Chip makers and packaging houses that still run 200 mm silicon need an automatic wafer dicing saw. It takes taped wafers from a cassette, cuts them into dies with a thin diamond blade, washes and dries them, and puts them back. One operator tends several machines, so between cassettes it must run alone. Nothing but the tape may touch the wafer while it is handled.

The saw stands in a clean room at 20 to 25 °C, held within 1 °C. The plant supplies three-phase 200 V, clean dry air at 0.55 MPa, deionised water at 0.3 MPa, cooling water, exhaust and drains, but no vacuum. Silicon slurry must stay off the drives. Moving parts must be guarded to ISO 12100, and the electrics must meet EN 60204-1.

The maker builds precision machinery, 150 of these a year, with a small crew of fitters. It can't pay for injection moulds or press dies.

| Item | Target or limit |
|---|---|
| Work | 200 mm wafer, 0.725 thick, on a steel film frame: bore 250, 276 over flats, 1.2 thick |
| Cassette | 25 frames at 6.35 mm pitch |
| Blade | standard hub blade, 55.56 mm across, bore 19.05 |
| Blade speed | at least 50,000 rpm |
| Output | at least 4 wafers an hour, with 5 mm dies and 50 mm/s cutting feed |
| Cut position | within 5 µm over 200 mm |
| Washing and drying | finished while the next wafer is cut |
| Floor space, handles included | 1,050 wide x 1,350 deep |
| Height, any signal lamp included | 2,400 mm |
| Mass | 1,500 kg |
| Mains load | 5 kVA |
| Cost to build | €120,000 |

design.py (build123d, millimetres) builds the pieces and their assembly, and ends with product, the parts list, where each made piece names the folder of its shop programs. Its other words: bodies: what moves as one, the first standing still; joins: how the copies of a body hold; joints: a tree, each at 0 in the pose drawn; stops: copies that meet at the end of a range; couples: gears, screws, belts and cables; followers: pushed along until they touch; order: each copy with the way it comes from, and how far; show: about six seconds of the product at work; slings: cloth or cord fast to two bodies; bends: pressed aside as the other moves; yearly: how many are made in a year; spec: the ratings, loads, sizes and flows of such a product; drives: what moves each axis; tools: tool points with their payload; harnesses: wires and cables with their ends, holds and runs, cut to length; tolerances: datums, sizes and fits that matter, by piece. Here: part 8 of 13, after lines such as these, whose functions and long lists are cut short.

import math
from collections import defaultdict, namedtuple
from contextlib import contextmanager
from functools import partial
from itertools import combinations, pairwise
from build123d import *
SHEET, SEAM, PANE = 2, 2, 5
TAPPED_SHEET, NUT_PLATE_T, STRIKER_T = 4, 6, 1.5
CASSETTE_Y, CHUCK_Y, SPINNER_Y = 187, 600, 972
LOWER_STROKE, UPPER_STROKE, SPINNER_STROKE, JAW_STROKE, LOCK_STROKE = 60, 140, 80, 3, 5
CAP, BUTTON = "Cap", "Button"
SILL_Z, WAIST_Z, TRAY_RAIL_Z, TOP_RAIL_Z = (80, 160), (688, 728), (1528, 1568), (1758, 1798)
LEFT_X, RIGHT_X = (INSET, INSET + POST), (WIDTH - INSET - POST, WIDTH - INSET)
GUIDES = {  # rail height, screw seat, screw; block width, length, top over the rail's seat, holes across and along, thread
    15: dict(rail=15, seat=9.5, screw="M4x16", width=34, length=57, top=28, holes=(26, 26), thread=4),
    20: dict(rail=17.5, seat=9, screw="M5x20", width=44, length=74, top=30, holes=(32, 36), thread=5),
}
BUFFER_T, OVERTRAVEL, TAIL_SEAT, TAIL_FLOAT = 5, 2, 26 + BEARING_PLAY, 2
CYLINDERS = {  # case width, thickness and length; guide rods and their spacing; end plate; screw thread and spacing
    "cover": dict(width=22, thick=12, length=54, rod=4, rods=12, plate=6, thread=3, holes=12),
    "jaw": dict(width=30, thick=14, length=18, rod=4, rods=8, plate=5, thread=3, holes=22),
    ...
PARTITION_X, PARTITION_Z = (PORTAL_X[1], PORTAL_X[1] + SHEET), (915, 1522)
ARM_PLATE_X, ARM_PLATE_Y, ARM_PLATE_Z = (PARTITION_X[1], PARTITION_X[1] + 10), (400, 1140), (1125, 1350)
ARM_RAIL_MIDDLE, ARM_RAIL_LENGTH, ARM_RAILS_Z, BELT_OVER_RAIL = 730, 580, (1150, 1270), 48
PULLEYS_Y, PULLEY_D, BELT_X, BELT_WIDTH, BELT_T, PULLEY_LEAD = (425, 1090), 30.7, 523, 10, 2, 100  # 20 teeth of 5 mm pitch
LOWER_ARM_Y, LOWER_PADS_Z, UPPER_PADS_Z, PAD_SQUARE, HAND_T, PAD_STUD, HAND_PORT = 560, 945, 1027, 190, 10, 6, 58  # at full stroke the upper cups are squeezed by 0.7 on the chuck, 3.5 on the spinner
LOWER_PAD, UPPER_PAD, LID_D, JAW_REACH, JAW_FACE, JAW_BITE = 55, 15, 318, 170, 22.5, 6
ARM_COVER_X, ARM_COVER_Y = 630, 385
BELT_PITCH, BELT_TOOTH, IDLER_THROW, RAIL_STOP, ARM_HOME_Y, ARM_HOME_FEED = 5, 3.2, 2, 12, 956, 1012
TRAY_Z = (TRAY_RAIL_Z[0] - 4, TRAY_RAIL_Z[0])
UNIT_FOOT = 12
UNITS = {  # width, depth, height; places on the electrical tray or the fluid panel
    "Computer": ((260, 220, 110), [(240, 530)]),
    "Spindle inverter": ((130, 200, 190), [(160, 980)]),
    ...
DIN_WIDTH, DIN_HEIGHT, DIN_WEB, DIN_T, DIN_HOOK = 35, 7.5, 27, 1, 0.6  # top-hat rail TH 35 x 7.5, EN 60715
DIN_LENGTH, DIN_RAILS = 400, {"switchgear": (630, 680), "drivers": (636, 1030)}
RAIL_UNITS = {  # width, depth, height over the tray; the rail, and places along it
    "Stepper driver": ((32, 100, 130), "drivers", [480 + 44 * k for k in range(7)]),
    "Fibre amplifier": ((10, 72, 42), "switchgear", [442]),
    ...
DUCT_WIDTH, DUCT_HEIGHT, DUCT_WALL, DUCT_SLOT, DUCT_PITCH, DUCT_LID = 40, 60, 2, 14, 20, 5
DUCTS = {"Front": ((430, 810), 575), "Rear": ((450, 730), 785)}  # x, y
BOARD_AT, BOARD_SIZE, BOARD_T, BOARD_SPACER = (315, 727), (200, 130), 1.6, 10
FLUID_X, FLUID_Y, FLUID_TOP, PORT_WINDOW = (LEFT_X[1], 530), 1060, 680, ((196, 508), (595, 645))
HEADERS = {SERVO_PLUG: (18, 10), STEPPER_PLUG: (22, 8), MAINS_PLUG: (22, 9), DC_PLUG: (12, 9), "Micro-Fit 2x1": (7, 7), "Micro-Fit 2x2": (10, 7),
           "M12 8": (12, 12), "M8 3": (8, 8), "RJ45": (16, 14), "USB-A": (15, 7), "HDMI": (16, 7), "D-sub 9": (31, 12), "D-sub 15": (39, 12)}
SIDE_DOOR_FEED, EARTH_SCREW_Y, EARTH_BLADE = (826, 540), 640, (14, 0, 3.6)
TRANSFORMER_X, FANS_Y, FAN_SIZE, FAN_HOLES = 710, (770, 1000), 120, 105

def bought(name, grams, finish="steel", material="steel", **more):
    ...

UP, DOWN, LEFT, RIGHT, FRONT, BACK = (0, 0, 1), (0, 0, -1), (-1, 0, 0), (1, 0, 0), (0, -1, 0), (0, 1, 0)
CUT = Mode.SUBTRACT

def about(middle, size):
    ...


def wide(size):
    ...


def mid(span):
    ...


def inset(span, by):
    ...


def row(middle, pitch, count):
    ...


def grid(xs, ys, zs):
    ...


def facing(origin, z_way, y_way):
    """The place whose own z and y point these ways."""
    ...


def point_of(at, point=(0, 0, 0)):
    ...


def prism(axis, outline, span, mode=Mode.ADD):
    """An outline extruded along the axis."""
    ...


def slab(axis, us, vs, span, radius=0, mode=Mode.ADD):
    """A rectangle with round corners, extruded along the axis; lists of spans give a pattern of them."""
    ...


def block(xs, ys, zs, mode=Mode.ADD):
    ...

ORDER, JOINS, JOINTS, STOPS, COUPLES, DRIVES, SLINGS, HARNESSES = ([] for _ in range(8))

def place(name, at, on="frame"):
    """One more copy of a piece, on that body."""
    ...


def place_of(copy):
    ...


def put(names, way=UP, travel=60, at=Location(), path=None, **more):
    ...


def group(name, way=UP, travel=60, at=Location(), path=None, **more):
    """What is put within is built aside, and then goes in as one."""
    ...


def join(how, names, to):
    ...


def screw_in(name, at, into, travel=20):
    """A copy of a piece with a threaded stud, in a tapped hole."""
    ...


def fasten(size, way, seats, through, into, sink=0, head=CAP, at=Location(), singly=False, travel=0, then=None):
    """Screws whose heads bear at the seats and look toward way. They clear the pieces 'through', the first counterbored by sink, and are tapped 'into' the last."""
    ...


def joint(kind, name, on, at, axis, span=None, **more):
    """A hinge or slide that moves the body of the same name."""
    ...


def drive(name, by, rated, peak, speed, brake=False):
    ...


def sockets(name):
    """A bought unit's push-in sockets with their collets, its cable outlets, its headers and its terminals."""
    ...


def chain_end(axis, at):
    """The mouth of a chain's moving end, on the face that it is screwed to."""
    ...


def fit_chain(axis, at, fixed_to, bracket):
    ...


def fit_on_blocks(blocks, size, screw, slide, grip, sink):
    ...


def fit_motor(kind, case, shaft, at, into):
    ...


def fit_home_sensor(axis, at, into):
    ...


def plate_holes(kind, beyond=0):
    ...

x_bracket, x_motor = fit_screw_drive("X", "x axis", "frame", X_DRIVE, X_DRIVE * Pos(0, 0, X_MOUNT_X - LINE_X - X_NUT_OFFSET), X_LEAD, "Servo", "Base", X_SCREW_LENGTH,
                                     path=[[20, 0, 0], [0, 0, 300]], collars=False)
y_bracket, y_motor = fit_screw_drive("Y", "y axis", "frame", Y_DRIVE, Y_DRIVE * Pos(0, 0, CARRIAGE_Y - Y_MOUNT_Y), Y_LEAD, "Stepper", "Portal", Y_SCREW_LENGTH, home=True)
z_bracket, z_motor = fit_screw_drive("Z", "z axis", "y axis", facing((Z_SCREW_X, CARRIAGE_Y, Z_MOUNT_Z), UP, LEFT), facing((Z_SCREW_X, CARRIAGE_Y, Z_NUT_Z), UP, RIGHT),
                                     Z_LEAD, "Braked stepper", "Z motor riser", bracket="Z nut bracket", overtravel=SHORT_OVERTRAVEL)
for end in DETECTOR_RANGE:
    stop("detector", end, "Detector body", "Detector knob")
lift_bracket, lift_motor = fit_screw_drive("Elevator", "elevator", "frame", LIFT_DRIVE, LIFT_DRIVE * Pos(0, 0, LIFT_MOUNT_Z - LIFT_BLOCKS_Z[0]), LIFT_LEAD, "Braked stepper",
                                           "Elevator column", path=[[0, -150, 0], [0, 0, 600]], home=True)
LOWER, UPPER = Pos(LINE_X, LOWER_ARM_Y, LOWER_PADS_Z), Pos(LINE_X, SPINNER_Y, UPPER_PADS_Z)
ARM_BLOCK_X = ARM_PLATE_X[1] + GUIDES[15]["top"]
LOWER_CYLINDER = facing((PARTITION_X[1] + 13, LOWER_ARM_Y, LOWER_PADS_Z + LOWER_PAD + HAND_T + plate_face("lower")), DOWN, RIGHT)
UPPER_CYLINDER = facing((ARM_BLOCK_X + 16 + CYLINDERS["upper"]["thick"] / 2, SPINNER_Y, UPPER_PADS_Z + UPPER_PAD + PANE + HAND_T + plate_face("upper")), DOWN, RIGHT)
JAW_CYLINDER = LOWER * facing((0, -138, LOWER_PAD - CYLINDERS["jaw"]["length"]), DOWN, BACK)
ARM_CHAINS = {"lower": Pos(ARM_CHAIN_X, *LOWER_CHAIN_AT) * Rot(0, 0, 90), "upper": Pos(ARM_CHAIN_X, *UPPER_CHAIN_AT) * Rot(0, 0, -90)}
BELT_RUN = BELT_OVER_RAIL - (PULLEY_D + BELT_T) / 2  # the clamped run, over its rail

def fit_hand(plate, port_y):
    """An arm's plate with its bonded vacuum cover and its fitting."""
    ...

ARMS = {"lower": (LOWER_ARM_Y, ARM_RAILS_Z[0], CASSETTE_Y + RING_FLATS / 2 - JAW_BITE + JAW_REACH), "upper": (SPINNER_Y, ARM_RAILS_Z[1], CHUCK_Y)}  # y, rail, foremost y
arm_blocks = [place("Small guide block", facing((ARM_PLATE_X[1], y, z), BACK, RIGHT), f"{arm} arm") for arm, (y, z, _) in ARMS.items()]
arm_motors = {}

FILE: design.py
for k, (arm, (y, z, foremost)) in enumerate(ARMS.items(), 1):
    body, wheel, idler, level = f"{arm} arm", f"{arm} pulley", f"{arm} idler", z + BELT_OVER_RAIL
    motor_at = facing((ARM_PLATE_X[0], PULLEYS_Y[1], level), LEFT, BACK if arm == "lower" else DOWN)
    idler_at, pulley_at = (facing((BELT_X, end, level), RIGHT, UP) for end in PULLEYS_Y)
    motor = arm_motors[arm] = [place("Stepper case", motor_at), place("Stepper shaft", motor_at, wheel)]
    fit_motor("stepper", *motor, motor_at, "Arm base plate")
    put(place("Drive pulley", pulley_at, wheel), RIGHT)
    join("clamp", f"Drive pulley-{k}", motor[1])
    put([place("Idler stud", idler_at), place("Idler pulley", idler_at, idler)], RIGHT)
    for end in inset((foremost, SPINNER_Y), -(GUIDES[15]["length"] + RAIL_STOP) / 2 - OVERTRAVEL):
        buffer = place("Rail stop", facing((ARM_PLATE_X[1], end, z), BACK, RIGHT))
        put(buffer, FRONT if end < y else BACK, ARM_RAIL_LENGTH / 2 - abs(end - ARM_RAIL_MIDDLE) + RAIL_STOP)
        join("clamp", buffer, f"Arm rail-{k}")
    fit_home_sensor(arm.title(), facing((ARM_PLATE_X[1], ARM_HOME_Y, level), RIGHT, UP), "Arm base plate")
    put(place("Arm belt", Pos(BELT_X, mid(PULLEYS_Y), level)), in_place="wound")
    put(place("Belt clamp", Pos(BELT_X, y, z + BELT_RUN), body), RIGHT)
    joint("slide", body, "frame", (ARM_BLOCK_X, y, z), BACK, (foremost - y, SPINNER_Y - y))
    joint("hinge", wheel, "frame", point_of(pulley_at), RIGHT)
    joint("hinge", idler, "frame", point_of(idler_at), RIGHT)
    COUPLES.append({"follows": wheel, "drive": body, "ratio": 360 / PULLEY_LEAD, "between": [f"Drive pulley-{k}", f"Belt clamp-{k}"], "belt": f"Arm belt-{k}"})
    COUPLES.append({"follows": idler, "drive": wheel, "between": [f"Idler pulley-{k}", f"Drive pulley-{k}"], "belt": f"Arm belt-{k}"})
    drive(body, motor, 55, 62, 500)
with group("lower arm", RIGHT, 420):
    lower_fitting = fit_hand("Lower arm plate-1", -HAND_PORT)
    put("Long suction pad", DOWN)
    put(["Jaw cylinder case", "Jaw cylinder rod"], DOWN)
    fasten("M3x16", DOWN, grid(wide(CYLINDERS["jaw"]["holes"]), 0, -CYLINDERS["jaw"]["length"] - HAND_T), "Lower arm plate", "Jaw cylinder case", at=JAW_CYLINDER)
    put("Moving jaw", DOWN)
    fasten("M3x6", UP, plate_holes("jaw", 2.5), "Moving jaw", "Jaw cylinder rod", 2, BUTTON, JAW_CYLINDER)
    put("Fixed jaw", DOWN)
    fasten("M4x16", UP, grid(wide(20), -122, LOWER_PAD + HAND_T), "Lower arm plate", "Fixed jaw", at=LOWER)
    put(["Lower lift case", "Lower lift rod"])
    fasten("M5x12", UP, plate_holes("lower", 4.8), "Lower arm plate", "Lower lift rod", 5.2, at=LOWER_CYLINDER)
    put("Lower carriage")
    fasten("M5x12", DOWN, grid(wide(CYLINDERS["lower"]["holes"]), 0, -CYLINDERS["lower"]["length"] - 4.5), "Lower carriage", "Lower lift case", 5.5, at=LOWER_CYLINDER)
put("Upper carriage", RIGHT)
for k, (carriage, sink) in enumerate((("Lower carriage-1", 0), ("Upper carriage-1", 6)), 1):
    fit_on_blocks(arm_blocks[k - 1], 15, "M4x16", carriage, 10, sink)
    fasten("M4x16", RIGHT, grid(10, wide(24), BELT_RUN), carriage, f"Belt clamp-{k}", sink, at=place_of(carriage))
with group("upper arm", path=[[10, 0, 0], [0, -20, 0], [420, 0, 0]]):
    upper_fitting = fit_hand("Upper arm plate-1", HAND_PORT)
    put(["Upper lift case", "Upper lift rod"])
    fasten("M5x12", UP, plate_holes("upper", 4.8), "Upper arm plate", "Upper lift rod", 5.2, at=UPPER_CYLINDER)
    put("Spinner lid", DOWN)
    put("Short suction pad", DOWN)
fasten("M5x25", BACK, grid(wide(30), 0, (-155, -175)), "Upper lift case", "Upper carriage", CYLINDERS["upper"]["thick"] / 2, at=UPPER_CYLINDER)
put("Lower chain bracket", BACK, 20)
fasten("M4x8", BACK, grid(0, TAPPED_SHEET, (13, 27)), "Lower chain bracket", "Lower lift case", head=BUTTON, at=place_of("Lower chain bracket-1"))
put("Upper chain bracket", RIGHT)
fasten("M4x12", RIGHT, grid(TAPPED_SHEET, wide(48), 22), "Upper chain bracket", "Upper carriage", head=BUTTON, at=place_of("Upper chain bracket-1"))
arm_ties = {}
for arm, at in ARM_CHAINS.items():
    for end, mouth, into in (("shelf", at, "Chain shelf"), ("bracket", chain_end("Arm", at), f"{arm.title()} chain bracket")):
        arm_ties[f"{arm} {end}"] = screw_in("Tie mount", mouth * Pos(-28, 0, 0), into)
    fit_chain("Arm", at, "Chain shelf", f"{arm.title()} chain bracket")
put("Arm cover", path=[[100, 0, 0], [0, -40, 0], [320, 0, 0]])
fasten("M4x12", RIGHT, grid(PARTITION_X[1] + SHEET, ARM_COVER_Y - 12, inset(ARM_PLATE_Z, 25)), ["Arm cover", "Partition"], "Portal", head=BUTTON, singly=True)
fasten("M4x8", BACK, grid(mid(ARM_PLATE_X), ARM_PLATE_Y[1] + SHEET, inset(ARM_PLATE_Z, 12)), "Arm cover", "Arm base plate", head=BUTTON, singly=True)
joint("slide", "lower lift", "lower arm", point_of(LOWER_CYLINDER), UP, (-LOWER_STROKE, 0), after={"lower arm": CHUCK_Y - LOWER_ARM_Y})
drive("lower lift", ["Lower lift case", "Lower lift rod"], 60, 90, 150, brake=True)
joint("slide", "gripper", "lower lift", point_of(JAW_CYLINDER), DOWN, (0, JAW_STROKE))
drive("gripper", ["Jaw cylinder case", "Jaw cylinder rod"], 22, 24, 30)
joint("slide", "upper lift", "upper arm", point_of(UPPER_CYLINDER), UP, (-UPPER_STROKE, 0))
drive("upper lift", ["Upper lift case", "Upper lift rod"], 115, 130, 200, brake=True)  # the brake is an end lock, which holds at the top only


# ======== Electrics and fluid panel
VENT_MIDDLE = mid((TRAY_RAIL_Z[1], TOP_RAIL_Z[0]))
PANEL_TIES = {"low": facing((170, FLUID_Y + TAPPED_SHEET, 560), BACK, RIGHT), "high": facing((170, FLUID_Y + TAPPED_SHEET, 660), BACK, RIGHT),
              "wash": facing((120, FLUID_Y + TAPPED_SHEET, 645), BACK, RIGHT), "pump": facing((310, FLUID_Y, 505), FRONT, UP), "spinner": facing((505, FLUID_Y, 550), FRONT, UP),
              "signals": facing((300, FLUID_Y + TAPPED_SHEET, 545), BACK, RIGHT)}
TRAY_TIES = {name: Pos(x, y, TRAY_Z[1]) * Rot(0, 0, turn) for name, (x, y, turn) in {
    "Z": (260, 822, 10), "steppers": (545, 865, 25), "mains 1": (620, 1110, 0), "mains 2": (795, 950, 90), "mains 3": (790, 850, 90),
    "front 1": (76, 510, 90), "front 2": (76, 630, 90), "console 1": (99, 490, 90), "console 2": (99, 610, 90)}.items()}
FAN_TIES = [facing((RIGHT_X[0] - TAPPED_SHEET, y, VENT_MIDDLE + 80), LEFT, UP) for y in (FANS_Y[0] - 60, mid(FANS_Y) + 50)]
BOARD = Pos(*BOARD_AT, TRAY_Z[1] + BOARD_SPACER)
DUCT_PLACES = {name: Pos(mid(xs), y, TRAY_Z[1]) for name, (xs, y) in DUCTS.items()}
EARTH_SCREW = Pos(RIGHT_X[0], EARTH_SCREW_Y, mid(TRAY_RAIL_Z))  # the frame is masked bare under its ring lug


def on_tray(name):
    return [Pos(x, y, TRAY_Z[1]) for x, y in UNITS[name][1]]


def on_fluid_panel(name):
    return [facing((x, FLUID_Y + TAPPED_SHEET, z), BACK, UP) for x, z in UNITS[name][1]]


def on_rail(name):
    _, rail, xs = RAIL_UNITS[name]
    return [Pos(x, DIN_RAILS[rail][1], TRAY_Z[1]) for x in xs]


def on_face(name, way, kind, x, z):
    """A port on a unit's front or back; a header stands 4 out."""
    depth = {**UNITS, **RAIL_UNITS}[name][0][1]
    return kind, (x, way[1] * (depth / 2 + 4 * (kind in HEADERS)), z), way


def on_faces(name, front={}, back={}):
    return {key: on_face(name, way, *port) for way, ports in ((FRONT, front), (BACK, back)) for key, port in ports.items()}


def drive_ports(name, motor, supply, z, side):
    """Supply and field bus go on from one drive to the next; side: where the supply comes in."""
    bus = {f"bus {end}": ("RJ45", (0, y, {**UNITS, **RAIL_UNITS}[name][0][2] + 4), UP) for end, y in zip(("in", "out"), wide(50))}
    return {**on_faces(name, {"motor": motor, "supply in": (supply, side, z), "supply out": (supply, -side, z)}), **bus}


def rail_case(name, nose=45):
    """A case with a shoulder for the terminals on each side; the two hooks of its foot snap under the rail's lips."""
    width, depth, height = RAIL_UNITS[name][0]
    lip, under, shoulder = DIN_WIDTH / 2, DIN_HEIGHT - DIN_T, 0.7 * height
    side = [(lip, DIN_HEIGHT), (lip, under), (lip - DIN_HOOK, under), (lip + 0.5, under - 3), (lip + 2, under - 3), (lip + 2, 18), (lip + 4, 18), (lip + 4, DIN_HEIGHT), (depth / 2, DIN_HEIGHT), (depth / 2, shoulder)]
    prism("X", side + [(-y, z) for y, z in side[::-1]], wide(width))
    slab("X", [(-lip, 1 - lip), (lip - 1, lip)], (DIN_HEIGHT, 18), wide(width), mode=CUT)
    slab("Z", wide(width), wide(nose), (shoulder, height), 1)


def breaker_case(name):
    width, _, height = RAIL_UNITS[name][0]
    rail_case(name)
    block(wide(width - 4), (2, 10), (height, height + 7))
    sockets(name)


def duct_stock(name, grams):
    left, right = DUCTS[name][0]
    return bought(f"slotted wiring duct {DUCT_WIDTH} x {DUCT_HEIGHT} with hinged lid and adhesive back, cut to {right - left}", grams, "grey plastic", "PVC")


def duct(name):
    length = DUCTS[name][0][1] - DUCTS[name][0][0]
    block(wide(length), wide(DUCT_WIDTH), (0, DUCT_HEIGHT))
    block(wide(length), wide(DUCT_WIDTH + 3), (DUCT_HEIGHT - DUCT_LID, DUCT_HEIGHT + 1.5))
    block(wide(length), wide(DUCT_WIDTH - 2 * DUCT_WALL), (DUCT_WALL, DUCT_HEIGHT), CUT)
    slab("Y", [about(x, DUCT_SLOT) for x in row(0, DUCT_PITCH, length // DUCT_PITCH)], (8, DUCT_HEIGHT - DUCT_LID), wide(DUCT_WIDTH), mode=CUT)


def footed_case(name, height=0):
    width, depth, full = UNITS[name][0]
    block(wide(width), wide(depth + 2 * UNIT_FOOT), (0, 2))
    slab("Z", wide(width), wide(depth), (2, height or full), 3)
